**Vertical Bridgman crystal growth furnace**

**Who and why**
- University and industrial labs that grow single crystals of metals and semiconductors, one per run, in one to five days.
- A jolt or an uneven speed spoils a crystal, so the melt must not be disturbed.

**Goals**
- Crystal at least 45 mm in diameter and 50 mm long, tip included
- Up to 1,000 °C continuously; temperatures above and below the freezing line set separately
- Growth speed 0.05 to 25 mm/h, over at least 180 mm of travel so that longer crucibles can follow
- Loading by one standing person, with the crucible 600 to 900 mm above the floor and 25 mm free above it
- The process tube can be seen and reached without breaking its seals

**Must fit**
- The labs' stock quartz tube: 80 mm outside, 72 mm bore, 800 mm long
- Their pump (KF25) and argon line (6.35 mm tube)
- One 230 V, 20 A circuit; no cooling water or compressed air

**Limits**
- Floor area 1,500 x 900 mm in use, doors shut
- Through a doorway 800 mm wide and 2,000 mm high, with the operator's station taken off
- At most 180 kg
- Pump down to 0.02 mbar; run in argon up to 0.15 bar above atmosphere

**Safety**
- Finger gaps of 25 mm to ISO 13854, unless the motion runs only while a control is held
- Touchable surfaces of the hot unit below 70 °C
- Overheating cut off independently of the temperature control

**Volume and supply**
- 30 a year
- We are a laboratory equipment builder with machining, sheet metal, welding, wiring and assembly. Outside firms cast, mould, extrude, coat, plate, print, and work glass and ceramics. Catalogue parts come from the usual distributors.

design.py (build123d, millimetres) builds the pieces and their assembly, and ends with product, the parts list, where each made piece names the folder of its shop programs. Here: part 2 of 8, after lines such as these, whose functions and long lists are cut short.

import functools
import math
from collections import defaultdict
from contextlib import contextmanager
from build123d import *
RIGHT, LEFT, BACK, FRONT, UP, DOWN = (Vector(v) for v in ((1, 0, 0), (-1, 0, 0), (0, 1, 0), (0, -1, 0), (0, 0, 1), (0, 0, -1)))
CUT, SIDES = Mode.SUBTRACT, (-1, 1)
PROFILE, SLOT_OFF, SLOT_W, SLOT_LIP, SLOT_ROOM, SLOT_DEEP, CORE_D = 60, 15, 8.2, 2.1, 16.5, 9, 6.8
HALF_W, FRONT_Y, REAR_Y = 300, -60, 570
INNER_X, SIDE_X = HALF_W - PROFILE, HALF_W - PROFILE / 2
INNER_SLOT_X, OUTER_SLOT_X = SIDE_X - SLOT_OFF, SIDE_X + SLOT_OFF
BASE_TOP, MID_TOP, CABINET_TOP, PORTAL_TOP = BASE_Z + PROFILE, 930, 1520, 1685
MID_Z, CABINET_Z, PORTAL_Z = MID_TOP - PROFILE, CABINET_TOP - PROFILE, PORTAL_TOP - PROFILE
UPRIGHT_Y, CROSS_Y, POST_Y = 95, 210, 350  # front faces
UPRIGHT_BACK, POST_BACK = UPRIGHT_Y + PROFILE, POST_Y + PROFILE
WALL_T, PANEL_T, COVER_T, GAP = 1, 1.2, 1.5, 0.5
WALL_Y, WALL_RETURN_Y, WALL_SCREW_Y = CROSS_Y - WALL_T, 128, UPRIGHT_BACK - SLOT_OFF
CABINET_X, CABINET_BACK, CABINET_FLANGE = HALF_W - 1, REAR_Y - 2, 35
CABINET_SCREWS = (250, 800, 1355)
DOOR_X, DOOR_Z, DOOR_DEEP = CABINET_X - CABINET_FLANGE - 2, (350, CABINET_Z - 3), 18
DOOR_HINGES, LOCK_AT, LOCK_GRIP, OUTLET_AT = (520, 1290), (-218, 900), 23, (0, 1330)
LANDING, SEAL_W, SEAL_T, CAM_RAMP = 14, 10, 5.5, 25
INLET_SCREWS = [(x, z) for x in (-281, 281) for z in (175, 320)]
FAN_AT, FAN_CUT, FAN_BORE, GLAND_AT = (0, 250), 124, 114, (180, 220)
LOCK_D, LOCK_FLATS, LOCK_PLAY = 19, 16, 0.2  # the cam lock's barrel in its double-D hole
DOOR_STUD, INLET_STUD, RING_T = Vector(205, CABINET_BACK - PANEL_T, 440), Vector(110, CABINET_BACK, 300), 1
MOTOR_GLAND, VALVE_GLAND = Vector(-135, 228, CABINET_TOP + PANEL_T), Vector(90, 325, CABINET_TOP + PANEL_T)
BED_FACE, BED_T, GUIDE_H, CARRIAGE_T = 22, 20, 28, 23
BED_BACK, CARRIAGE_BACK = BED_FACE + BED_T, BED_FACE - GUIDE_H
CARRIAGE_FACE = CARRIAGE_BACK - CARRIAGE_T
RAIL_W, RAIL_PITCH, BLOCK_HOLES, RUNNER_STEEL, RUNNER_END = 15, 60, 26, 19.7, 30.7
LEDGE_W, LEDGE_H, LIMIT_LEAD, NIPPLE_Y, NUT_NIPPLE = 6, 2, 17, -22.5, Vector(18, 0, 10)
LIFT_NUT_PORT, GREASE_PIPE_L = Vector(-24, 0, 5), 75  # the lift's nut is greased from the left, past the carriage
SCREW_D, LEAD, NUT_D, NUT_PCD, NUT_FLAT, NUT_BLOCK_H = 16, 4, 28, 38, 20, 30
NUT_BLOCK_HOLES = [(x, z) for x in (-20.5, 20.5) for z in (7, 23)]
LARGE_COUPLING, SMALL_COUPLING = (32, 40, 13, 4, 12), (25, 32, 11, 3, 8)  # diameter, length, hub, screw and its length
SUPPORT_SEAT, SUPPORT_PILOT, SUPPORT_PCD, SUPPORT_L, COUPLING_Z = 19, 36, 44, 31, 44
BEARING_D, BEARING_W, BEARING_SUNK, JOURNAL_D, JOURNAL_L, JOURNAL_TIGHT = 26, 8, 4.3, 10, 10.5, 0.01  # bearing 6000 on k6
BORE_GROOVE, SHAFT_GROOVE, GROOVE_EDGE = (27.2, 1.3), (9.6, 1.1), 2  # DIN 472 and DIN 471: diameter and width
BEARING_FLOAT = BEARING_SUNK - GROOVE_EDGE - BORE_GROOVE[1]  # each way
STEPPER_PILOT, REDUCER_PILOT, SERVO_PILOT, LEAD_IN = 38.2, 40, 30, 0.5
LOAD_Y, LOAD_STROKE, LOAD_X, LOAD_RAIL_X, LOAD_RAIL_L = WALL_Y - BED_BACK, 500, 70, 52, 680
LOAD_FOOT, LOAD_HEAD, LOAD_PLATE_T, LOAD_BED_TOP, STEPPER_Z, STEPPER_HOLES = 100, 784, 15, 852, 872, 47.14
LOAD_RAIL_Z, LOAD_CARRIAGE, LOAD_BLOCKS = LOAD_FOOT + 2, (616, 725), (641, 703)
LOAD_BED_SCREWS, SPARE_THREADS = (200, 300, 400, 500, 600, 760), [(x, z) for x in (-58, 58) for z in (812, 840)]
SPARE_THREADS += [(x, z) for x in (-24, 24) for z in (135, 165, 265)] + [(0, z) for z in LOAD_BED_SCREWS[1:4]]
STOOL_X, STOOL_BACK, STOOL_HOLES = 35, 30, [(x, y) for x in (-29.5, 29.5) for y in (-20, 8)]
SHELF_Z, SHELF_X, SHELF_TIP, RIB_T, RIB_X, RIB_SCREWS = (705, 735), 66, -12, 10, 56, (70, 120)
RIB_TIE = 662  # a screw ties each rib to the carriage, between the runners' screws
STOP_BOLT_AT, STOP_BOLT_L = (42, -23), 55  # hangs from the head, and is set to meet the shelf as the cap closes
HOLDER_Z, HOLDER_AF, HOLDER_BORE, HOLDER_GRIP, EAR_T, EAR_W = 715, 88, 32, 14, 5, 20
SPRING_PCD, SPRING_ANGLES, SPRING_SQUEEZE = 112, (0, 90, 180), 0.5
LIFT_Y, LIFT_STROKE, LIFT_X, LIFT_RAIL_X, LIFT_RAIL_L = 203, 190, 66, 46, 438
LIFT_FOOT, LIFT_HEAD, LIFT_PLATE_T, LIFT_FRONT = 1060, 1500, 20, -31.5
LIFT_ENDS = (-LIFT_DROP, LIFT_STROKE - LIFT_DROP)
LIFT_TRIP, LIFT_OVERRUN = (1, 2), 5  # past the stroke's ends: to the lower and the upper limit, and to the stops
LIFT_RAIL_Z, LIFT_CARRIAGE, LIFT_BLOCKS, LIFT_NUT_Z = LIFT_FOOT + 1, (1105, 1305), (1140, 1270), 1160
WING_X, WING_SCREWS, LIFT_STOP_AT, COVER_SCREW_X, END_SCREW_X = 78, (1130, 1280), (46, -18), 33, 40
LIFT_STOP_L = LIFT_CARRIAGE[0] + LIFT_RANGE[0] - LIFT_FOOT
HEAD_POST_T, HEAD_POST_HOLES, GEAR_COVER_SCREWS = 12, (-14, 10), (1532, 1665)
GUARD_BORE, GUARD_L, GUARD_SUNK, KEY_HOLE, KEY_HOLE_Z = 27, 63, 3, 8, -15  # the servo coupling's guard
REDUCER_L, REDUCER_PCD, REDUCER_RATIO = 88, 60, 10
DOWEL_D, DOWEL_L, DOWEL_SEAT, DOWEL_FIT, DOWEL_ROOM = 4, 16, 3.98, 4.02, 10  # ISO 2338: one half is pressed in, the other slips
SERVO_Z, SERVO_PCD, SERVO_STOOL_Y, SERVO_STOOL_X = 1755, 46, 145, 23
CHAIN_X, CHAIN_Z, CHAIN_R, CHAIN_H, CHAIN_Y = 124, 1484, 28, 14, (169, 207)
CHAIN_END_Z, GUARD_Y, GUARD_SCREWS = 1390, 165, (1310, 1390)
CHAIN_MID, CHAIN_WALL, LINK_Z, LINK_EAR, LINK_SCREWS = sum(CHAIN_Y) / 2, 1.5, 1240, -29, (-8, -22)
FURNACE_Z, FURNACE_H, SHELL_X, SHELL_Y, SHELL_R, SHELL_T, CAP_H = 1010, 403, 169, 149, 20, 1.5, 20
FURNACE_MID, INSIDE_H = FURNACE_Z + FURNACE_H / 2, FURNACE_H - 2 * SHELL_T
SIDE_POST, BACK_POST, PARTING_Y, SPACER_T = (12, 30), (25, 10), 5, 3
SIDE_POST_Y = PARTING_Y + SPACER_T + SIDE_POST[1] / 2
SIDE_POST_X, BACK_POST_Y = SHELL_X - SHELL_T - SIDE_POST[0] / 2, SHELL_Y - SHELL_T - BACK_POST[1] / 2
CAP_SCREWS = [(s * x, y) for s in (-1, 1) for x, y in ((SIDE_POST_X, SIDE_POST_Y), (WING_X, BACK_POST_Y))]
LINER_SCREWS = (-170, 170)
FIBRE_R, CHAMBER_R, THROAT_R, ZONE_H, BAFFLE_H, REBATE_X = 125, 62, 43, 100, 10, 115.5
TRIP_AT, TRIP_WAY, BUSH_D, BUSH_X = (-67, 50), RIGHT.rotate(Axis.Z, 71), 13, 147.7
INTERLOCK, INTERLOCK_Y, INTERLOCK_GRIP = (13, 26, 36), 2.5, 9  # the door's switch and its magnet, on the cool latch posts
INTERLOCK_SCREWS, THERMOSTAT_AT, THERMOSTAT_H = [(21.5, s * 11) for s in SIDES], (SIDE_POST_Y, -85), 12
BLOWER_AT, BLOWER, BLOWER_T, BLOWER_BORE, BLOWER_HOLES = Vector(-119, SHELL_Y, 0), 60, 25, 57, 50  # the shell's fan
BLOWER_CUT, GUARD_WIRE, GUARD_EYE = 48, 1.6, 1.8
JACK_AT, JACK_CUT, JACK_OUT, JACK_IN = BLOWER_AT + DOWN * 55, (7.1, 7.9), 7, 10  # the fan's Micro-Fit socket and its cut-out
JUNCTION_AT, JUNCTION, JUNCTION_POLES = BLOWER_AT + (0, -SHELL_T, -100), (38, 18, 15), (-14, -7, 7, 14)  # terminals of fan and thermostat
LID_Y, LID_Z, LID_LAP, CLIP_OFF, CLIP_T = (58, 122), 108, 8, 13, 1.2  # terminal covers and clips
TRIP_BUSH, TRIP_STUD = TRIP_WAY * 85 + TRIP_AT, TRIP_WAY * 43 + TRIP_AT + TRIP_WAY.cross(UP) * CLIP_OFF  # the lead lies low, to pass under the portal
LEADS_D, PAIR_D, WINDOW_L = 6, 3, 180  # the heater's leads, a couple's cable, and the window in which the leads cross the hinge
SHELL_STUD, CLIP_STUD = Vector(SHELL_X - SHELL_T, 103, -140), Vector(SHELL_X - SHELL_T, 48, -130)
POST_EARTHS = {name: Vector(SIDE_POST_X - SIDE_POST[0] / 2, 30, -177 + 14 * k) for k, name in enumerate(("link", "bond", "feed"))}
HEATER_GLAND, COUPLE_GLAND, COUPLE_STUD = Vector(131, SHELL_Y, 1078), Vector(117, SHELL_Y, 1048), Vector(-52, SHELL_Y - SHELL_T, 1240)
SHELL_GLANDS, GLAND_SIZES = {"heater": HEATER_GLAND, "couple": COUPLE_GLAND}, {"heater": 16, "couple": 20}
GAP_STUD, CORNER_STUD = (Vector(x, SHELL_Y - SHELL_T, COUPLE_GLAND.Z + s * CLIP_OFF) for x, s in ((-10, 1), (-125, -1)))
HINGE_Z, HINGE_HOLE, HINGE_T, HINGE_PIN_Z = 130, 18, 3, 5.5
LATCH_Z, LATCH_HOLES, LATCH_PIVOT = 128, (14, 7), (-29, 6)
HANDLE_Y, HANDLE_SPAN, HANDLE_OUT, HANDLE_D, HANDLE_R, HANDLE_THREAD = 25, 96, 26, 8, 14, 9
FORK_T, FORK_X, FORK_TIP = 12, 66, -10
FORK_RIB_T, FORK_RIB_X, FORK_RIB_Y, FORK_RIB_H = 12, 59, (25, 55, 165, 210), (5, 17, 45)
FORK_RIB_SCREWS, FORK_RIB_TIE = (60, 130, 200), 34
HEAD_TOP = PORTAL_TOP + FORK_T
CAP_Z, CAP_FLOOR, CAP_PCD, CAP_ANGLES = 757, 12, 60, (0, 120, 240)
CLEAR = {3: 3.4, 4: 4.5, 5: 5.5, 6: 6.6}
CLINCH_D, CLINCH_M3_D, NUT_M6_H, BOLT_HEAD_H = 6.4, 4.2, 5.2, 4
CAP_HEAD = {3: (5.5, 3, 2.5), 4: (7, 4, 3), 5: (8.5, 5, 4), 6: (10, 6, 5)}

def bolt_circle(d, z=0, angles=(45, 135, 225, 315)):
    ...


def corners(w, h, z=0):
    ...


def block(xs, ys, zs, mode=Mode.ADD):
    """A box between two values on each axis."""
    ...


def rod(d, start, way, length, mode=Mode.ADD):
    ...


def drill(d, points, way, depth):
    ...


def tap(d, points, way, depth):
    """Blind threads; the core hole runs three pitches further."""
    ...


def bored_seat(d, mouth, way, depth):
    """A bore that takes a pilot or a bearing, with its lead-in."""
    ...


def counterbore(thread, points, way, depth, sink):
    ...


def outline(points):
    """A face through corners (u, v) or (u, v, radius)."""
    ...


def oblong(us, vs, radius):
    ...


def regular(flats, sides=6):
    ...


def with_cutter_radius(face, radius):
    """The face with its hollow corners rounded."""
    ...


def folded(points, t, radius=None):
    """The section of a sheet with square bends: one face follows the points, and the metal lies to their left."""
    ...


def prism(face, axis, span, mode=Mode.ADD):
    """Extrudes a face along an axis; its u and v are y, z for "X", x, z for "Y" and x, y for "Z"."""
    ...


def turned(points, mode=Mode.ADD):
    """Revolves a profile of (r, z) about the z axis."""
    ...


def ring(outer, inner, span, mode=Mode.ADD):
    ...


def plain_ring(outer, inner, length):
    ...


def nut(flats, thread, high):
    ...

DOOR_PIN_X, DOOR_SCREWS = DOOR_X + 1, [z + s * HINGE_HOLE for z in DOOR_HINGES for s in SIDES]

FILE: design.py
def cabinet_side(side):
    """A channel that opens inward; its origin is on its outer face, at the post and the base."""
    deep = CABINET_BACK - POST_BACK
    landing = deep - LOCK_GRIP + PANEL_T
    line = [(-side * 27, 0), (0, 0), (0, deep), (-side * CABINET_FLANGE, deep), (-side * CABINET_FLANGE, landing)]
    line.append((-side * (CABINET_FLANGE + LANDING), landing))  # takes the door's seal
    prism(folded(line[::side], PANEL_T), "Z", (GAP, CABINET_Z - BASE_TOP - GAP))
    drill(CLEAR[6], [(side * (OUTER_SLOT_X - CABINET_X), 0, z - BASE_TOP) for z in CABINET_SCREWS], BACK, PANEL_T)
    drill(CLINCH_D, [(x - side * CABINET_X, deep, z - BASE_TOP) for x, z in INLET_SCREWS if x * side > 0], FRONT, PANEL_T)


def make_left_cabinet_side():
    with BuildPart() as side:
        cabinet_side(-1)
    return side.part


def make_right_cabinet_side():
    with BuildPart() as side:
        cabinet_side(1)
        drill(CLINCH_D, [(DOOR_PIN_X + HINGE_HOLE - CABINET_X, CABINET_BACK - POST_BACK, z - BASE_TOP) for z in DOOR_SCREWS], FRONT, PANEL_T)
    return side.part


def fan_cut_out(x, z):
    with Locations((x, 0, z)):
        Box(FAN_CUT, 4 * PANEL_T, FAN_CUT, mode=CUT)


def make_cabinet_door():
    with BuildPart() as door:
        prism(folded([(DOOR_X, -DOOR_DEEP), (DOOR_X, 0), (-DOOR_X, 0), (-DOOR_X, -DOOR_DEEP)], PANEL_T), "Z", (0, DOOR_Z[1] - DOOR_Z[0]))
        drill(CLINCH_D, [(DOOR_PIN_X - HINGE_HOLE, 0, z - DOOR_Z[0]) for z in DOOR_SCREWS], FRONT, PANEL_T)
        with BuildSketch(Plane((LOCK_AT[0], 0, LOCK_AT[1] - DOOR_Z[0]), x_dir=RIGHT, z_dir=FRONT)):
            Circle((LOCK_D + LOCK_PLAY) / 2)
            Rectangle(LOCK_FLATS + LOCK_PLAY, 2 * LOCK_D, mode=Mode.INTERSECT)
        extrude(amount=PANEL_T, mode=CUT)
        drill(5, [(DOOR_STUD.X, 0, DOOR_STUD.Z - DOOR_Z[0])], FRONT, PANEL_T)
        fan_cut_out(OUTLET_AT[0], OUTLET_AT[1] - DOOR_Z[0])
    return door.part


def make_door_seal():
    with BuildPart() as seal:
        block((-SEAL_W / 2, SEAL_W / 2), (0, SEAL_T), (0, DOOR_Z[1] - DOOR_Z[0]))
    return seal.part


def make_inlet_panel():
    with BuildPart() as panel:
        prism(oblong((6 - CABINET_X, CABINET_X - 6), (1, DOOR_Z[0] - 3 - BASE_TOP), 2), "Y", (0, PANEL_T))
        drill(CLEAR[5], [(x, 0, z - BASE_TOP) for x, z in INLET_SCREWS], BACK, PANEL_T)
        drill(20.2, [(GLAND_AT[0], 0, GLAND_AT[1] - BASE_TOP)], BACK, PANEL_T)
        drill(5, [(INLET_STUD.X, 0, INLET_STUD.Z - BASE_TOP)], BACK, PANEL_T)
        fan_cut_out(FAN_AT[0], FAN_AT[1] - BASE_TOP)
    return panel.part


FLOOR_SCREWS = [(s * 180, y) for s in SIDES for y in (CROSS_Y + 45, REAR_Y - 45)]
ROOF_SCREWS = [(s * 200, y) for s in SIDES for y in (LIFT_Y + BED_BACK + 45, REAR_Y - 15)]


def make_cabinet_floor():
    with BuildPart() as floor:
        prism(oblong((1 - INNER_X, INNER_X - 1), (32, CABINET_BACK - 4 - CROSS_Y), 2), "Z", (0, PANEL_T))
        block((-PROFILE / 2 - 1, PROFILE / 2 + 1), (0, PROFILE + 1), (0, PANEL_T), CUT)
        drill(CLEAR[6], [(x, y - CROSS_Y) for x, y in FLOOR_SCREWS], UP, PANEL_T)
    return floor.part


def make_cabinet_roof():
    step = LIFT_Y + BED_BACK + 1 - CROSS_Y
    half = [(LIFT_X + 2, step), (LIFT_X + 2, 1), (INNER_X - 3, 1), (INNER_X - 3, step), (CABINET_X, step, 2), (CABINET_X, REAR_Y - CROSS_Y, 2)]
    with BuildPart() as roof:
        prism(outline(half + [(-x, *rest) for x, *rest in half[::-1]]), "Z", (0, PANEL_T))
        drill(CLEAR[6], [(x, y - CROSS_Y) for x, y in ROOF_SCREWS], UP, PANEL_T)
        for d, gland in ((20.2, MOTOR_GLAND), (16.2, VALVE_GLAND)):
            drill(d, [gland - (0, CROSS_Y, CABINET_TOP)], DOWN, PANEL_T)
    return roof.part


def hinge_leaf(side, knuckles):
    """A leaf on z = 0; the pin runs along y."""
    prism(oblong(sorted((side * 6, side * 28)), (-30, 30), 2), "Z", (0, HINGE_T))
    for start, end in knuckles:
        rod(10, (0, start, HINGE_PIN_Z), BACK, end - start)
        block((0, side * 9), (start, end), (1, HINGE_T + 1))
    drill(CLEAR[5], [(side * HINGE_HOLE, s * HINGE_HOLE) for s in SIDES], UP, HINGE_T)


def make_hinge_fixed_leaf():
    with BuildPart() as leaf:
        hinge_leaf(1, [(-28, -12), (12, 28)])
        rod(5, (0, -12, HINGE_PIN_Z), BACK, 24)
    return leaf.part


def make_hinge_moving_leaf():
    with BuildPart() as leaf:
        hinge_leaf(-1, [(-11.95, 11.95)])
        rod(5.06, (0, -12, HINGE_PIN_Z), BACK, 24, CUT)
    return leaf.part


# ---------------------------------------------------------------- Parts of both slides


def rail_holes(length):
    count = int((length - 12) // RAIL_PITCH) + 1
    return [length / 2 + (k - (count - 1) / 2) * RAIL_PITCH for k in range(count)]


def rail_section(play=0):
    half = [(7.5 + play, 0), (7.5 + play, -6), (5.5 + play, -8), (5.5 + play, -10), (7.5 + play, -12), (7.5 + play, -15 - play)]
    return outline(half + [(-x, y) for x, y in half[::-1]])


def guide_rail(length):
    with BuildPart() as rail:
        prism(rail_section(), "Z", (0, length))
        drill(4.5, [(0, -15, z) for z in rail_holes(length)], BACK, 15)
        drill(7.5, [(0, -15, z) for z in rail_holes(length)], BACK, 5.3)
    return rail.part


def runner_holes(rail_x, heights):
    return [(s * rail_x + p.X, z + p.Y) for s in SIDES for z in heights for p in corners(BLOCK_HOLES, BLOCK_HOLES)]


def runner():
    with BuildPart() as piece:
        block((-17, 17), (-GUIDE_H, -4.3), (-RUNNER_STEEL, RUNNER_STEEL))
        block((-16.5, 16.5), (1 - GUIDE_H, -4.3), (-RUNNER_END, RUNNER_END))  # end caps with wipers
        prism(rail_section(0.04), "Z", (-31, 31), CUT)
        drill(4, [(p.X, -GUIDE_H, p.Y) for p in corners(BLOCK_HOLES, BLOCK_HOLES)], BACK, 5.5)
        for s in SIDES:  # grease ports
            drill(4, [(0, NIPPLE_Y, s * RUNNER_END)], DOWN * s, 6)
    return piece.part


def grease_nipple(d, deep, flats, bead, high):
    with BuildPart() as nipple:
        prism(regular(flats), "Z", (0, d / 2))
        turned([(0, -deep), (d / 2, -deep), (d / 2, d / 2), (0.35 * bead, high - 0.7 * bead), (bead / 2, high - 0.4 * bead), (0.3 * bead, high), (0, high)])
        Hole(0.75)
    return nipple.part


def make_runner_nipple():
    return grease_nipple(4, 4, 6, 4.5, 6.5)


def make_nut_nipple():  # DIN 71412 A
    return grease_nipple(6, 5.5, 7, 6.5, 10.5)


def make_grease_pipe():
    with BuildPart() as pipe:
        prism(regular(9), "Z", (0, GREASE_PIPE_L))
        rod(6, (0, 0, 0), DOWN, 5.5)
        drill(6, [(0, 0, GREASE_PIPE_L)], DOWN, 8)
        Hole(1.5)
    return pipe.part


GREASE_NIPPLE_D = 6  # thread, major diameter
GREASE_NIPPLE_DEEP = 5.5  # length of the thread
GREASE_NIPPLE_AF = 9  # hexagon, across flats
GREASE_NIPPLE_BODY = 8  # height of the hexagon
GREASE_NIPPLE_ANGLE = 45  # the head's lean from the thread's axis
GREASE_NIPPLE_Z = 4.5  # height at which the head's axis leaves the thread's
GREASE_NIPPLE_OUT = 5.0  # along the head's axis to its foot
GREASE_NIPPLE_HEAD = 6.5  # diameter of the head's bead, which the coupler grips


def make_angle_nipple():  # DIN 71412 B
    lean = math.radians(GREASE_NIPPLE_ANGLE)
    along = (math.sin(lean), 0, math.cos(lean))
    with BuildPart() as nipple:
        Cylinder(GREASE_NIPPLE_D / 2, GREASE_NIPPLE_DEEP, align=(Align.CENTER, Align.CENTER, Align.MAX))
        chamfer(nipple.edges().group_by(Axis.Z)[0], 0.6)
        with BuildSketch():
            RegularPolygon(GREASE_NIPPLE_AF / 2, 6, major_radius=False, rotation=30)  # a flat faces +x
        extrude(amount=GREASE_NIPPLE_BODY)
        with BuildSketch(Plane(origin=(0, 0, GREASE_NIPPLE_Z), x_dir=(along[2], 0, -along[0]), z_dir=(0, -1, 0))):  # half the head
            f = GREASE_NIPPLE_OUT
            Polygon((0, 0), (3, 0), (3, f), (2.45, f + 1.4), (2.45, f + 2.8), (GREASE_NIPPLE_HEAD / 2, f + 3.8), (GREASE_NIPPLE_HEAD / 2, f + 4.9), (1.6, f + 7.5), (0, f + 7.5), align=None)
        revolve(axis=Axis((0, 0, GREASE_NIPPLE_Z), along))
        with Locations(Plane(origin=(0, 0, GREASE_NIPPLE_Z), x_dir=(along[2], 0, -along[0]), z_dir=along).offset(GREASE_NIPPLE_OUT + 7.5)):
            Cylinder(1, 1, mode=Mode.SUBTRACT)
            with Locations((0, 0, -0.9)):
                Sphere(0.9)  # the ball that closes it
        with Locations((0, 0, -GREASE_NIPPLE_DEEP)):
            Cylinder(1.25, GREASE_NIPPLE_DEEP + GREASE_NIPPLE_Z, align=(Align.CENTER, Align.CENTER, Align.MIN), mode=Mode.SUBTRACT)
    return nipple.part


def feed_screw(thread):
    """The shoulder for the fixed bearing lies on z = 0; the thread hangs below it."""
    end, groove = -thread - JOURNAL_L, -thread - BEARING_W
    with BuildPart() as screw:
        r = (JOURNAL_D + JOURNAL_TIGHT) / 2
        journal = [(0, end), (r - 0.4, end), (r, end + 0.4), (r, -thread), (SCREW_D / 2 - 1.5, -thread)]
        turned([*journal, (SCREW_D / 2, 1.5 - thread), (SCREW_D / 2, 0), (6, 0), (6, 42), (5, 42), (5, 56.5), (4.5, 57), (0, 57)])
        ring(SCREW_D, SHAFT_GROOVE[0], (groove - SHAFT_GROOVE[1], groove), CUT)
    return screw.part


def feed_nut(port, way):
    with BuildPart() as piece:
        ring(48, SCREW_D + 0.1, (0, 10))
        block((-24, 24), (-NUT_FLAT, NUT_FLAT), (0, 10), Mode.INTERSECT)
        ring(NUT_D - 0.04, SCREW_D + 0.1, (-NUT_BLOCK_H, 0))
        drill(CLEAR[5], bolt_circle(NUT_PCD), UP, 10)
        drill(6, [port], way, 8)
        floor = port + way * 7
        drill(3, [floor], Vector(-floor.X, 0, 0), abs(floor.X))  # the grease way
    return piece.part


def make_nut_block():
    with BuildPart() as piece:
        block((-26, 26), (-NUT_FLAT, NUT_FLAT - 1), (0, NUT_BLOCK_H))
        bored_seat(NUT_D, (0, 0, NUT_BLOCK_H), DOWN, NUT_BLOCK_H)
        tap(5, bolt_circle(NUT_PCD, NUT_BLOCK_H), DOWN, 12)
        tap(5, [(x, -NUT_FLAT, z) for x, z in NUT_BLOCK_HOLES], BACK, 10)
    return piece.part


def make_fixed_bearing_housing():
    with BuildPart() as housing:
        ring(54, 20.1, (SUPPORT_SEAT, SUPPORT_SEAT + 10))
        block((-22, 22), (-22, 22), (0, SUPPORT_L), Mode.INTERSECT)
        ring(SUPPORT_PILOT - 0.04, 20.1, (2, SUPPORT_SEAT))
        drill(CLEAR[4], bolt_circle(SUPPORT_PCD, SUPPORT_SEAT), UP, 10)
    return housing.part


def make_fixed_bearing_inner():
    return plain_ring(20, 12, SUPPORT_L)


def make_bearing_lock_nut():  # its radial locking screw is left off
    return nut(19, 12, 8)


def make_end_bearing_outer():
    return plain_ring(BEARING_D, 16.1, BEARING_W)


def make_end_bearing_inner():
    return plain_ring(16, JOURNAL_D, BEARING_W)


def make_shaft_circlip():  # DIN 471
    with BuildPart() as clip:
        rod(12.5, (0, 0.4, 0), UP, 1)
        prism(oblong((-4.2, 4.2), (-7.6, -3), 1.5), "Z", (0, 1))
        Hole(SHAFT_GROOVE[0] / 2)
        block((-1.2, 1.2), (-9, 0), (0, 1), CUT)
        drill(1.5, [(s * 2.7, -6) for s in SIDES], UP, 1)
    return clip.part


def make_bore_circlip():  # DIN 472
    with BuildPart() as clip:
        rod(BORE_GROOVE[0], (0, 0, 0), UP, 1.2)
        drill(22.7, [(0, -0.5)], UP, 1.2)
        for s in SIDES:
            rod(4.4, (s * 4.7, -10), UP, 1.2)
            drill(2, [(s * 4.7, -10)], UP, 1.2)
        block((-2.7, 2.7), (-14, 0), (0, 1.2), CUT)
    return clip.part


def hub_screws(d, length, hub):
    return [(0.12 * d, 0.33 * d, z) for z in (0.36 * hub, length - 0.36 * hub)]


def coupling(size, lower, upper):
    """A bellows between two slit hubs with the given bores."""
    d, length, hub, screw, _ = size
    wave = (length - 2 * hub) / 9
    with BuildPart() as piece:
        turned([(lower / 2, 0), (d / 2, 0), (d / 2, length), (upper / 2, length), (upper / 2, length - hub), (d / 4, length - hub), (d / 4, hub), (lower / 2, hub)])
        for k in range(5):
            z = hub + 2 * k * wave
            turned([(d / 2 - 3.5, z), (d, z), (d, z + wave), (d / 2 - 3.5, z + wave)], CUT)
        for z in (0, length - 0.75 * hub):
            block((-0.5, 0.5), (0, d), (z, z + 0.75 * hub), CUT)
        seats = hub_screws(d, length, hub)
        drill(CAP_HEAD[screw][0] + 0.5, seats, RIGHT, d)
        drill(CLEAR[screw], seats, LEFT, 0.12 * d)
        drill(screw, seats, LEFT, d)
    return piece.part


def bed(half, bottom, top, rail_x, rail_z, rail_l, way):
    """The plate behind the screw, from z = 0. The rails lie against two ledges, whose ends locate the bearing plates."""
    block((-half, half), (BED_FACE, BED_BACK), (0, top - bottom))
    edge = rail_x - RAIL_W / 2
    for s in SIDES:
        block((s * edge, s * (edge - LEDGE_W)), (BED_FACE - LEDGE_H, BED_FACE), (way[0] - bottom, way[1] - bottom))
    tap(4, [(s * rail_x, BED_FACE, rail_z + z - bottom) for s in SIDES for z in rail_holes(rail_l)], BACK, 9)


def carriage(half, span, rail_x, runners, nut_z):
    """The plate on four runners, from z = 0, with a channel for the nut."""
    block((-half, half), (CARRIAGE_FACE, CARRIAGE_BACK), (0, span[1] - span[0]))
    block((-27, 27), (-NUT_FLAT, 0), (0, span[1] - span[0]), CUT)
    counterbore(4, [(x, CARRIAGE_FACE, z - span[0]) for x, z in runner_holes(rail_x, runners)], BACK, CARRIAGE_T, 7)
    counterbore(5, [(x, CARRIAGE_FACE, nut_z + z - span[0]) for x, z in NUT_BLOCK_HOLES], BACK, CARRIAGE_T, 5)


def bearing_plate(half, front, t):
    """A plate that stands on the bed's face, tapped for two screws from behind."""
    prism(outline([(-half, BED_FACE), (-half, front, 2), (half, front, 2), (half, BED_FACE)]), "Z", (0, t))
    tap(6, [(s * END_SCREW_X, BED_FACE, t / 2) for s in SIDES], FRONT, 15)


def fixed_bearing_seat(t):
    bored_seat(SUPPORT_PILOT, (0, 0, t), DOWN, t)  # FK12 pilot
    drill(4, bolt_circle(SUPPORT_PCD), UP, t)


def end_bearing_seat(t):
    """For a bearing 6000, whose outer ring floats midway between shoulder and circlip."""
    bored_seat(BEARING_D, (0, 0, t), DOWN, BEARING_SUNK + BEARING_W + BEARING_FLOAT)
    drill(BORE_GROOVE[0], [(0, 0, t - GROOVE_EDGE)], DOWN, BORE_GROOVE[1])
    drill(BEARING_D - 4, [(0, 0, t)], DOWN, t)


def make_limit_sensor():
    with BuildPart() as sensor:
        prism(oblong((-9, 20), (-10, 10), 2), "Z", (0, 8))
        drill(CLEAR[4], [(-2, s * 5) for s in SIDES], UP, 8)
    return sensor.part


# ---------------------------------------------------------------- Loading stage

# The stage's sensors see the steel body of a runner 2.7 before the stroke ends; the controller counts off the rest, as taught.
# The lift's sensors stop its drive, and so lie outside the stroke.
LOAD_LIMITS = (LOAD_BLOCKS[0] - LOAD_STROKE - LIMIT_LEAD, LOAD_BLOCKS[1] + LIMIT_LEAD)
LIFT_LIMITS = [z + last + s * (RUNNER_STEEL + trip) for s, z, last, trip in zip(SIDES, LIFT_BLOCKS, LIFT_ENDS, LIFT_TRIP)]
SENSOR_Y = BED_FACE + 6


def make_loading_bed():
    with BuildPart() as piece:
        bed(LOAD_X, LOAD_FOOT, LOAD_BED_TOP, LOAD_RAIL_X, LOAD_RAIL_Z, LOAD_RAIL_L, (LOAD_FOOT, LOAD_HEAD))
        counterbore(6, [(s * SLOT_OFF, BED_FACE, z - LOAD_FOOT) for s in SIDES for z in LOAD_BED_SCREWS], BACK, BED_T, 8)
        counterbore(6, [(s * END_SCREW_X, BED_BACK, LOAD_HEAD + LOAD_PLATE_T / 2 - LOAD_FOOT) for s in SIDES], FRONT, BED_T, 7)
        tap(6, [(s * END_SCREW_X, BED_FACE + BED_T / 2, 0) for s in SIDES], UP, 15)
        tap(4, [(LOAD_X, SENSOR_Y + 2, z + s * 5 - LOAD_FOOT) for z in LOAD_LIMITS for s in SIDES], LEFT, 10)
        tap(4, [(x, BED_FACE, z - LOAD_FOOT) for x, z in SPARE_THREADS], BACK, 9)
    return piece.part


def make_loading_rail():
    return guide_rail(LOAD_RAIL_L)


def make_loading_runner():
    return runner()


def make_loading_screw():
    return feed_screw(LOAD_HEAD + LOAD_PLATE_T - SUPPORT_SEAT - LOAD_FOOT + BEARING_SUNK)


def make_loading_nut():
    return feed_nut(NUT_NIPPLE, DOWN)


def make_loading_foot():
    with BuildPart() as foot:
        prism(oblong((-LOAD_X, LOAD_X), (-BED_FACE, BED_BACK), 2), "Z", (0, LOAD_PLATE_T))
        end_bearing_seat(LOAD_PLATE_T)
        tap(4, [(s * LOAD_RAIL_X, -BED_FACE, LOAD_PLATE_T / 2) for s in SIDES], BACK, 9)
        counterbore(6, [(s * END_SCREW_X, BED_FACE + BED_T / 2, 0) for s in SIDES], UP, LOAD_PLATE_T, 7)
    return foot.part


def make_loading_buffer():
    return plain_ring(42, 27, LOAD_CARRIAGE[0] - LOAD_STROKE - LOAD_FOOT)


def make_loading_head():
    with BuildPart() as head:
        bearing_plate(LOAD_X, CARRIAGE_FACE, LOAD_PLATE_T)
        fixed_bearing_seat(LOAD_PLATE_T)
        counterbore(5, STOOL_HOLES, UP, LOAD_PLATE_T, 5)
        drill(6, [STOP_BOLT_AT], UP, LOAD_PLATE_T)
    return head.part


def make_stepper_stool():
    high = STEPPER_Z - LOAD_HEAD - LOAD_PLATE_T
    with BuildPart() as stool:
        prism(outline([(CARRIAGE_FACE, 0), (BED_FACE, 0), (BED_FACE, high - 15), (STOOL_BACK, high - 15), (STOOL_BACK, high), (CARRIAGE_FACE, high)]), "X", (-STOOL_X, STOOL_X))
        prism(oblong((-24, 24), (-20, high - 10), 11), "Y", (CARRIAGE_FACE, STOOL_BACK), CUT)
        bored_seat(STEPPER_PILOT, (0, 0, high), DOWN, 15)  # NEMA 23 pilot
        tap(4, corners(STEPPER_HOLES, STEPPER_HOLES, high), DOWN, 8.5)
        tap(5, STOOL_HOLES, UP, 12)
    return stool.part


def make_stepper_coupling():
    return coupling(LARGE_COUPLING, 10, 8)


def make_stepper_case():
    with BuildPart() as case:
        block((-28.2, 28.2), (-28.2, 28.2), (-56, 0))
        chamfer(case.edges().filter_by(Axis.Z), 2)
        with Locations(*corners(56.4, 56.4, -35)):
            Box(19, 19, 60, mode=CUT)  # room for the screws
        rod(38.1, (0, 0, 0), UP, 1.6)
        drill(5.1, corners(STEPPER_HOLES, STEPPER_HOLES), DOWN, 5)
        drill(8.06, [(0, 0, 1.6)], DOWN, 41.6)
    return case.part


def make_stepper_shaft():
    with BuildPart() as shaft:
        rod(8, (0, 0, -40), UP, 61)
    return shaft.part


SHELF_SCREW_Y = LOAD_Y + CARRIAGE_FACE + CARRIAGE_T / 2


def make_loading_carriage():
    with BuildPart() as piece:
        carriage(LOAD_X + 4, LOAD_CARRIAGE, LOAD_RAIL_X, LOAD_BLOCKS, LOAD_CARRIAGE[0])
        tap(6, [(s * LOAD_RAIL_X, SHELF_SCREW_Y - LOAD_Y, LOAD_CARRIAGE[1] - LOAD_CARRIAGE[0]) for s in SIDES], DOWN, 15)
        counterbore(5, [(s * RIB_X, CARRIAGE_BACK, RIB_TIE - LOAD_CARRIAGE[0]) for s in SIDES], FRONT, CARRIAGE_T, 6)
    return piece.part


def make_shelf():
    high, back, notch = SHELF_Z[1] - SHELF_Z[0], LOAD_Y + CARRIAGE_FACE, HOLDER_AF / 2 + 1
    with BuildPart() as shelf:
        block((-SHELF_X, SHELF_X), (SHELF_TIP, back + CARRIAGE_T - 4), (0, high))
        block((-SHELF_X, SHELF_X), (back, back + CARRIAGE_T), (0, LOAD_CARRIAGE[1] - SHELF_Z[0]), CUT)  # the tongue lies on the carriage
        prism(oblong((-notch, notch), (-2 * notch, notch), 30), "Z", (0, high), CUT)
        counterbore(6, [(s * LOAD_RAIL_X, SHELF_SCREW_Y, high) for s in SIDES], DOWN, high, 6)
        counterbore(5, [(s * RIB_X, y, high) for s in SIDES for y in RIB_SCREWS], DOWN, high, 6)
        tap(5, bolt_circle(SPRING_PCD, high, SPRING_ANGLES), DOWN, 14)
    return shelf.part


def make_shelf_rib():
    back = LOAD_Y + CARRIAGE_FACE
    with BuildPart() as rib:
        prism(outline([(back, 0), (20, 0), (20, -6), (80, -55, 4), (back, -55)]), "X", (-RIB_T / 2, RIB_T / 2))
        tap(5, [(0, y, 0) for y in RIB_SCREWS], DOWN, 14)
        tap(5, [(0, back, RIB_TIE - SHELF_Z[0])], FRONT, 15)
    return rib.part


def make_cap_spring():
    return plain_ring(18, 5.5, CAP_Z - EAR_T - SHELF_Z[1] + SPRING_SQUEEZE)


def make_cap_holder():
    high = CAP_Z - HOLDER_Z
    with BuildPart() as holder:
        prism(regular(HOLDER_AF, 8), "Z", (0, high))
        ear = oblong((0, SHELF_X), (-EAR_W / 2, EAR_W / 2), 4)
        ears = regular(HOLDER_AF, 8) + [ear.rotate(Axis.Z, angle) for angle in SPRING_ANGLES]
        prism(with_cutter_radius(ears.face(), 6.5), "Z", (high - EAR_T, high))
        Hole(HOLDER_BORE / 2)
        counterbore(5, bolt_circle(CAP_PCD, 0, CAP_ANGLES), UP, high, high - HOLDER_GRIP)
        drill(CLEAR[6], bolt_circle(SPRING_PCD, high, SPRING_ANGLES), DOWN, EAR_T)  # wide, so that the cap centres itself
    return holder.part


# ---------------------------------------------------------------- Furnace slide

LIFT_BED_Z, LIFT_TOP = MID_TOP + FORK_T, LIFT_HEAD + LIFT_PLATE_T
LIFT_BED_SCREWS = [(s * 22, CABINET_Z + SLOT_OFF) for s in SIDES]
HEAD_POST_X = LIFT_X - HEAD_POST_T / 2
HEAD_POST_SCREWS = [(s * HEAD_POST_X, y) for s in SIDES for y in HEAD_POST_HOLES]
HEAD_DOWELS = [(s * HEAD_POST_X, sum(HEAD_POST_HOLES) / 2) for s in SIDES]  # keep the reducer on the screw's axis
SERVO_STOOL_SCREWS, SERVO_STOOL_DOWELS = ([(s * x, SERVO_STOOL_Y + 6) for s in SIDES] for x in (7, 18))


def make_lift_bed():
    with BuildPart() as piece:
        bed(LIFT_X, LIFT_BED_Z, LIFT_TOP, LIFT_RAIL_X, LIFT_RAIL_Z, LIFT_RAIL_L, (LIFT_FOOT, LIFT_HEAD))
        counterbore(6, [(x, BED_FACE, z - LIFT_BED_Z) for x, z in LIFT_BED_SCREWS], BACK, BED_T, 7)
        counterbore(6, [(s * END_SCREW_X, BED_BACK, z - LIFT_PLATE_T / 2 - LIFT_BED_Z) for s in SIDES for z in (LIFT_FOOT, LIFT_TOP)], FRONT, BED_T, 7)
        counterbore(5, [(s * FORK_RIB_X, BED_BACK, FORK_RIB_TIE) for s in SIDES], FRONT, BED_T, 5)
        tap(6, [(s * END_SCREW_X, BED_FACE + BED_T / 2, 0) for s in SIDES], UP, 15)
        tap(4, [(-LIFT_X, SENSOR_Y + 2, z + s * 5 - LIFT_BED_Z) for z in LIFT_LIMITS for s in SIDES], RIGHT, 10)
    return piece.part


def make_lift_rail():
    return guide_rail(LIFT_RAIL_L)


def make_lift_runner():
    return runner()


def make_lift_screw():
    return feed_screw(LIFT_TOP - SUPPORT_SEAT - LIFT_FOOT + BEARING_SUNK)


def make_lift_nut():
    return feed_nut(LIFT_NUT_PORT, RIGHT)


def lift_end():
    bearing_plate(LIFT_X, LIFT_FRONT, LIFT_PLATE_T)
    tap(4, [(s * COVER_SCREW_X, LIFT_FRONT, LIFT_PLATE_T / 2) for s in SIDES], BACK, 9)
    drill(4, [(s * LIFT_STOP_AT[0], LIFT_STOP_AT[1], 0) for s in SIDES], UP, LIFT_PLATE_T)


def make_lift_foot():
    with BuildPart() as foot:
        lift_end()
        end_bearing_seat(LIFT_PLATE_T)
    return foot.part


def make_lift_head():
    with BuildPart() as head:
        lift_end()
        fixed_bearing_seat(LIFT_PLATE_T)
        counterbore(5, HEAD_POST_SCREWS, UP, LIFT_PLATE_T, 6)
        drill(DOWEL_FIT, HEAD_DOWELS, UP, LIFT_PLATE_T)
    return head.part


def make_lift_stop():  # solid, as rubber would give under the drive's force
    with BuildPart() as stop:
        prism(regular(7), "Z", (0, LIFT_STOP_L))
        rod(4, (0, 0, 0), DOWN, 8)
        drill(4, [(0, 0, LIFT_STOP_L)], DOWN, 8)
    return stop.part

def make_lift_carriage():
    with BuildPart() as piece:
        carriage(WING_X + 10, LIFT_CARRIAGE, LIFT_RAIL_X, LIFT_BLOCKS, LIFT_NUT_Z)
        for s in SIDES:  # wings reach round the cover to the furnace
            block((s * WING_X - 10, s * WING_X + 10), (SHELL_Y - LIFT_Y, CARRIAGE_FACE), (0, LIFT_CARRIAGE[1] - LIFT_CARRIAGE[0]))
        tap(6, [(s * WING_X, SHELL_Y - LIFT_Y, z - LIFT_CARRIAGE[0]) for s in SIDES for z in WING_SCREWS], BACK, 17)
        tap(4, [(WING_X + 10, CHAIN_MID + LINK_EAR - LIFT_Y, LINK_Z + z - LIFT_CARRIAGE[0]) for z in LINK_SCREWS], LEFT, 9)
    return piece.part


def make_slide_cover():
    half = (LIFT_HEAD - LIFT_FOOT) / 2 + LIFT_PLATE_T
    with BuildPart() as cover:
        prism(oblong((-LIFT_X, LIFT_X), (-half, half), 2), "Z", (0, COVER_T))
        drill(CLEAR[4], corners(2 * COVER_SCREW_X, 2 * half - LIFT_PLATE_T), UP, COVER_T)
    return cover.part


def make_head_post():
    high = PORTAL_TOP - LIFT_TOP
    with BuildPart() as post:
        block((-HEAD_POST_T / 2, HEAD_POST_T / 2), (LIFT_FRONT, -LIFT_FRONT), (0, high))
        tap(5, [(0, y, 0) for y in HEAD_POST_HOLES], UP, 13)
        tap(5, [(0, y, high) for y in HEAD_POST_HOLES], DOWN, 13)
        for z, way in ((0, UP), (high, DOWN)):
            drill(DOWEL_SEAT, [(0, HEAD_DOWELS[0][1], z)], way, DOWEL_ROOM)
        for s in SIDES:
            tap(4, [(0, s * LIFT_FRONT, z - LIFT_TOP) for z in GEAR_COVER_SCREWS], BACK * s, 9)
    return post.part


def make_gear_cover():
    with BuildPart() as cover:
        prism(oblong((-LIFT_X, LIFT_X), (GAP, PORTAL_TOP - LIFT_TOP - GAP), 2), "Z", (0, COVER_T))
        drill(CLEAR[4], [(s * HEAD_POST_X, z - LIFT_TOP) for s in SIDES for z in GEAR_COVER_SCREWS], UP, COVER_T)
    return cover.part


def make_lift_coupling():
    return coupling(LARGE_COUPLING, 10, 10)


def make_reducer_case():
    with BuildPart() as case:
        prism(oblong((-30, 30), (-30, 30), 6), "Z", (-24, 0))
        rod(58, (0, 0, -24), DOWN, REDUCER_L - 24)
        rod(REDUCER_PILOT - 0.04, (0, 0, 0), UP, 3)
        drill(5, bolt_circle(REDUCER_PCD), DOWN, 12)
        drill(8.06, [(0, 0, 3)], DOWN, 43)
        drill(24.2, [(0, 0, -19.9)], DOWN, 30.2)
        drill(10.06, [(0, 0, -REDUCER_L)], UP, REDUCER_L - 41)
    return case.part


def make_reducer_input():
    with BuildPart() as shaft:
        rod(8, (0, 0, -40), UP, 75)
    return shaft.part


def make_reducer_output():
    with BuildPart() as shaft:
        rod(10, (0, 0, -41), DOWN, REDUCER_L - 16)
        rod(24, (0, 0, -20), DOWN, 30)  # the planet carrier round the sun's shaft
        drill(8.2, [(0, 0, -20)], DOWN, 20.1)
    return shaft.part


def make_servo_coupling():
    return coupling(SMALL_COUPLING, 8, 8)


def make_servo_stool():
    high, front = SERVO_Z - HEAD_TOP, SERVO_STOOL_Y - LIFT_Y
    with BuildPart() as stool:
        prism(outline([(front, 0), (front + 12, 0), (front + 12, high - 8, 11), (34, high - 8), (34, high), (front, high, 2)]), "X", (-SERVO_STOOL_X, SERVO_STOOL_X))
        bored_seat(SERVO_PILOT, (0, 0, high), DOWN, 8)  # pilot of a 40 mm servo flange
        drill(4, bolt_circle(SERVO_PCD, high), DOWN, 8)
        tap(6, [(x, y - LIFT_Y, 0) for x, y in SERVO_STOOL_SCREWS], UP, 14)
        drill(DOWEL_SEAT, [(x, y - LIFT_Y, 0) for x, y in SERVO_STOOL_DOWELS], UP, DOWEL_ROOM)
    return stool.part


def make_coupling_guard():
    """A tube round the servo's coupling; its upper band is pressed into the stool, and a key reaches the clamp screw through its side."""
    band, body, foot = SERVO_PILOT / 2 + 0.03, SERVO_PILOT / 2 - 0.25, -GUARD_L
    with BuildPart() as guard:
        turned([(GUARD_BORE / 2, foot), (body, foot), (body, -6), (band, -5), (band, 0), (GUARD_BORE / 2, 0)])
        drill(KEY_HOLE, [(0, 0, KEY_HOLE_Z)], RIGHT, SERVO_PILOT)
    return guard.part


def make_servo_case():
    with BuildPart() as case:
        prism(oblong((-21, 21), (-21, 21), 3), "Z", (-70, 0))
        drill(9, bolt_circle(SERVO_PCD + 1.5, -5), DOWN, 65)  # room for the screws
        with Locations(*corners(42, 42, -40)):
            Box(8, 8, 70, mode=CUT)
        prism(regular(38, 8), "Z", (-91, -70))  # encoder
        block((-30, -19), (-9, 9), (-86, -70))  # encoder plug
        block((-32, -21), (-10, 10), (-50, -28))  # power and brake plug
        rod(SERVO_PILOT - 0.04, (0, 0, 0), UP, 2.5)
        drill(CLEAR[4], bolt_circle(SERVO_PCD), DOWN, 5)
        drill(8.06, [(0, 0, 2.5)], DOWN, 52.5)
    return case.part


def make_servo_shaft():
    with BuildPart() as shaft:
        rod(8, (0, 0, -50), UP, 75)
    return shaft.part


def chain_loop(inset, mode=Mode.ADD):
    r, half = CHAIN_H / 2 - inset, (CHAIN_Y[1] - CHAIN_Y[0]) / 2 - inset
    with BuildSketch() as loop:
        Circle(CHAIN_R + r)
        Circle(CHAIN_R - r, mode=CUT)
        split(bisect_by=Plane.ZX)
        for s, end in zip(SIDES, (LINK_Z, CHAIN_END_Z - 15)):
            with Locations((s * CHAIN_R, 0)):
                Rectangle(2 * r, CHAIN_Z - end, align=(Align.CENTER, Align.MAX))
    prism(loop.face(), "Y", (-half, half), mode)


def tie_comb(xs, top):
    """Five teeth that hang from an end of the chain, for the ties of the harnesses."""
    block(xs, (-19, 19), (top - 16, top + 3))
    for y in (-15, -5, 5, 15):
        block(xs, (y - 1.5, y + 1.5), (top - 16, top - 2), CUT)


def make_drag_chain():
    outer, fixed = CHAIN_R + CHAIN_H / 2, CHAIN_END_Z - CHAIN_Z
    with BuildPart() as chain:
        chain_loop(0)
        chain_loop(CHAIN_WALL, CUT)
        for s, end in zip(SIDES, (LINK_Z - CHAIN_Z, fixed)):
            with Locations(*[(s * CHAIN_R, 0, z) for z in range(-10, end + 20, -20)]):
                Box(CHAIN_H, 28, 8, mode=CUT)  # between the links' cross bars
        block((outer - 8, outer), (-3, 3), (fixed - 15, fixed + 15))  # parts heater leads from couples
        tie_comb((outer - 2.8, outer - 0.8), fixed - 15)
        drill(4, [(outer, 0, fixed + s * 8) for s in SIDES], LEFT, 8)
    return chain.part


def make_chain_end_link():
    half = (CHAIN_Y[1] - CHAIN_Y[0]) / 2
    with BuildPart() as link:
        block((0, 2), (LINK_EAR - 6, half), (-30, 0))
        tie_comb((1.6, 3.8), -30)
        for s in SIDES:
            block((0, CHAIN_H + 1), (s * half, s * (half - CHAIN_WALL)), (-14, 0))
        drill(CLEAR[4], [(0, LINK_EAR, z) for z in LINK_SCREWS], RIGHT, 2)
    return link.part


def make_chain_bracket():
    with BuildPart() as bracket:
        prism(folded([(24, 0), (0, 0), (0, -34)], 2), "Z", (-15, 15))
        drill(CLEAR[4], [(0, CHAIN_MID - WALL_Y, s * 8) for s in SIDES], RIGHT, 2)
        drill(CLEAR[4], [(15, 0, s * 8) for s in SIDES], FRONT, 2)
    return bracket.part


def make_chain_guard():
    with BuildPart() as guard:
        prism(oblong((WING_X + 13 - CHAIN_X, 18), (-20, LIFT_TOP - GUARD_SCREWS[0]), 2), "Z", (0, COVER_T))
        drill(CLEAR[4], [(0, z - GUARD_SCREWS[0]) for z in GUARD_SCREWS], UP, COVER_T)
    return guard.part


def make_guard_standoff():
    return nut(8, 4, WALL_Y - GUARD_Y - COVER_T)


# ---------------------------------------------------------------- Furnace

HINGE_SCREWS = [(HINGE_HOLE, i * HINGE_Z + j * HINGE_HOLE) for i in SIDES for j in SIDES]
LATCH_SCREWS = [(LATCH_HOLES[0], i * LATCH_Z + j * LATCH_HOLES[1]) for i in SIDES for j in SIDES]
HANDLE_SCREWS = [(HANDLE_Y, s * HANDLE_SPAN / 2) for s in SIDES]
LID_SCREWS = [(sum(LID_Y) / 2, s * (LID_Z + LID_LAP)) for s in SIDES]
BLOWER_SCREWS = [BLOWER_AT + (p.X, 0, p.Y) for p in corners(BLOWER_HOLES, BLOWER_HOLES)]
BAND_OUT = 0.2 + PANEL_T  # the caps stand so far proud of the shell


def shell():
    line = [(SHELL_X, GAP), (SHELL_X, SHELL_Y), (-SHELL_X, SHELL_Y), (-SHELL_X, GAP)]
    prism(folded(line, SHELL_T, SHELL_R - SHELL_T), "Z", (-INSIDE_H / 2, INSIDE_H / 2))
    drill(CLEAR[5], [(SHELL_X, y, z) for y, z in HINGE_SCREWS], LEFT, SHELL_T)
    drill(CLEAR[4], [(-SHELL_X, y, z) for y, z in LATCH_SCREWS], RIGHT, SHELL_T)
    prism(oblong(LID_Y, (-LID_Z, LID_Z), 5), "X", (SHELL_X - SHELL_T, SHELL_X), CUT)  # reaches the coils' terminals and the zones' couples
    drill(CLINCH_D, [(SHELL_X, y, z) for y, z in LID_SCREWS], LEFT, SHELL_T)
    drill(5, [SHELL_STUD, CLIP_STUD], RIGHT, SHELL_T)


def make_terminal_cover():
    half, high = (LID_Y[1] - LID_Y[0]) / 2 + LID_LAP, LID_Z + 2 * LID_LAP
    with BuildPart() as cover:
        prism(oblong((-half, half), (-high, high), 4), "Z", (0, PANEL_T))
        drill(CLEAR[5], [(0, z) for _, z in LID_SCREWS], UP, PANEL_T)
    return cover.part


def make_rear_shell():
    with BuildPart() as piece:
        shell()
        drill(5, [stud + DOWN * FURNACE_MID for stud in (COUPLE_STUD, GAP_STUD, CORNER_STUD)], BACK, SHELL_T)
        for name, gland in SHELL_GLANDS.items():
            drill(GLAND_SIZES[name] + 0.2, [gland + DOWN * FURNACE_MID], FRONT, SHELL_T)
        drill(CLEAR[6], [(s * WING_X, SHELL_Y, z - FURNACE_MID) for s in SIDES for z in WING_SCREWS], FRONT, SHELL_T)
        with BuildSketch(Plane(BLOWER_AT, x_dir=RIGHT, z_dir=FRONT)):  # the fan's opening keeps clear of the rolled corner
            Circle(BLOWER_BORE / 2)
            Rectangle(BLOWER_CUT, BLOWER, mode=Mode.INTERSECT)
        with BuildSketch(Plane(JACK_AT, x_dir=RIGHT, z_dir=FRONT)):
            Rectangle(*JACK_CUT)
        extrude(amount=SHELL_T, mode=CUT)
        drill(CLINCH_M3_D, [*BLOWER_SCREWS, JUNCTION_AT + BACK * SHELL_T], FRONT, SHELL_T)
    return piece.part


def make_door_shell():
    with BuildPart() as piece:
        shell()
        drill(CLEAR[4], [(-SHELL_X, y, z) for y, z in HANDLE_SCREWS], RIGHT, SHELL_T)
    return piece.part


def make_cap_band():
    x, y = SHELL_X + BAND_OUT, SHELL_Y + BAND_OUT
    with BuildPart() as band:
        prism(folded([(x, GAP), (x, y), (-x, y), (-x, GAP)], PANEL_T, SHELL_R + BAND_OUT - PANEL_T), "Z", (SHELL_T - CAP_H, 0))
    return band.part


def cap_plate():
    x, y, r = SHELL_X + BAND_OUT, SHELL_Y + BAND_OUT, SHELL_R + BAND_OUT
    prism(outline([(x, GAP), (x, y, r), (-x, y, r), (-x, GAP)]), "Z", (0, SHELL_T))
    drill(120, [(0, 0, 0)], UP, SHELL_T)
    drill(CLEAR[5], CAP_SCREWS, UP, SHELL_T)
    for s in SIDES:  # vents over the cooling gap
        for v, start in ((70, 118), (84, 108), (98, 98), (112, 98), (126, 98)):
            prism(oblong(sorted((s * start, s * 152)), (v - 2.5, v + 2.5), 2), "Z", (0, SHELL_T), CUT)


def make_cap_plate():
    with BuildPart() as plate:
        cap_plate()
    return plate.part


def make_probe_cap_plate():
    with BuildPart() as plate:
        cap_plate()
        drill(8, [TRIP_AT], UP, SHELL_T)
        drill(BUSH_D, [TRIP_BUSH], UP, SHELL_T)
        drill(5, [TRIP_STUD], UP, SHELL_T)
    return plate.part


def furnace_post(wide, deep):
    Box(wide, deep, INSIDE_H)
    for s in SIDES:
        tap(5, [(0, 0, s * INSIDE_H / 2)], DOWN * s, 12)


def side_post():
    furnace_post(*SIDE_POST)
    tap(4, [(0, -SIDE_POST[1] / 2, z) for z in LINER_SCREWS], BACK, 10)


def across_post(d, holes):
    drill(d, [(-SIDE_POST[0] / 2, y - SIDE_POST_Y, z) for y, z in holes], RIGHT, SIDE_POST[0])


def make_hinge_post():
    with BuildPart() as post:
        side_post()
        across_post(5, [*HINGE_SCREWS, *((p.Y, p.Z) for p in POST_EARTHS.values())])
    return post.part


def make_latch_post():
    with BuildPart() as post:
        side_post()
        across_post(CLEAR[4], LATCH_SCREWS + HANDLE_SCREWS)
        across_post(4, [*INTERLOCK_SCREWS, THERMOSTAT_AT])
    return post.part


def make_back_post():
    with BuildPart() as post:
        furnace_post(*BACK_POST)
        drill(CLEAR[6], [(0, -BACK_POST[1] / 2, z - FURNACE_MID) for z in WING_SCREWS], BACK, BACK_POST[1])
    return post.part


def parting_plate():
    prism(oblong((REBATE_X + 2 - SIDE_POST_X, 5.5), (1 - INSIDE_H / 2, INSIDE_H / 2 - 1), 1), "Z", (0, WALL_T))
    drill(CLEAR[4], [(0, v) for v in LINER_SCREWS], UP, WALL_T)


def make_parting_plate():
    wide, _, high = INTERLOCK
    with BuildPart() as plate:
        parting_plate()
        with BuildSketch(), Locations((-(SIDE_POST[0] + wide) / 2, 0)):
            Rectangle(wide + 1, high + 2)  # the door's switch looks through
            with Locations((0, -96), (0, 96)), GridLocations(7, 48, 2, 3):
                SlotOverall(40, 3, rotation=90)  # slots break the path of heat to the shell, and pass the fan's air to the handle's post
        extrude(amount=WALL_T, mode=CUT)
    return plate.part


def lead_window(x, grow, span, mode=Mode.ADD):
    with BuildSketch() as window:
        with Locations((x, 0)):
            SlotOverall(WINDOW_L + 2 * grow, BUSH_D + 2 * grow, rotation=90)
    prism(window.face(), "Z", span, mode)


def make_window_plate():  # the parting plate on the hinge's side
    with BuildPart() as plate:
        parting_plate()
        lead_window(BUSH_X - SIDE_POST_X, 0, (0, WALL_T), CUT)
    return plate.part


def make_window_edging():
    with BuildPart() as edging:
        for grow, span in ((0.5, (-WALL_T - 1, -WALL_T)), (-0.05, (-WALL_T, 0)), (1.5, (0, 1))):  # barb, web and lip
            lead_window(0, grow, span)
        lead_window(0, -0.8, (-WALL_T - 1, 1), CUT)
    return edging.part


def make_ceramic_spacer():
    return plain_ring(10, 4.3, SPACER_T)


def make_cap_bush():
    r = BUSH_D / 2
    barb = [(5.4, -SHELL_T - 3), (r - 0.4, -SHELL_T - 3), (r + 0.4, -SHELL_T), (r - 0.05, -SHELL_T)]
    with BuildPart() as bush:
        turned([*barb, (r - 0.05, 0), (r + 1.5, 0), (r + 1.5, 1.5), (5.4, 1.5, 1.2)])
    return bush.part


def interlock_case():
    wide, deep, high = INTERLOCK
    with BuildPart() as case:
        prism(oblong((INTERLOCK_Y, INTERLOCK_Y + deep), (-high / 2, high / 2), 2), "X", (0, wide))
        counterbore(4, [(wide, y, z) for y, z in INTERLOCK_SCREWS], LEFT, wide, wide - INTERLOCK_GRIP)
    return case.part


def make_door_switch():
    return interlock_case()


def make_door_magnet():
    return interlock_case()


def make_shell_thermostat():
    with BuildPart() as thermostat:
        prism(regular(16), "Z", (0, 3))
        turned([(0, -6), (2, -6), (2, 0), (7.5, 0), (7.5, THERMOSTAT_H, 1), (0, THERMOSTAT_H)])
    return thermostat.part


def impeller(bore, z, deep):  # it turns inside its bought fan, and is drawn as one with the case
    """A fan's motor with its seven blades; it blows toward z, where three struts carry it."""
    hub = bore / 4
    turned([(0, z), (hub, z), (hub, z + deep - 2, 2), (0, z + deep - 2)])
    with Locations((0, 0, z)), PolarLocations(1.5 * hub, 3, 90):
        Box(hub + 1, 3, 3, align=(Align.CENTER, Align.CENTER, Align.MIN))
    with Locations((0, 0, z + deep / 2 + 1)), PolarLocations(1.4 * hub, 7):
        Box(1.05 * hub, hub, 1, rotation=(50, 0, 0))
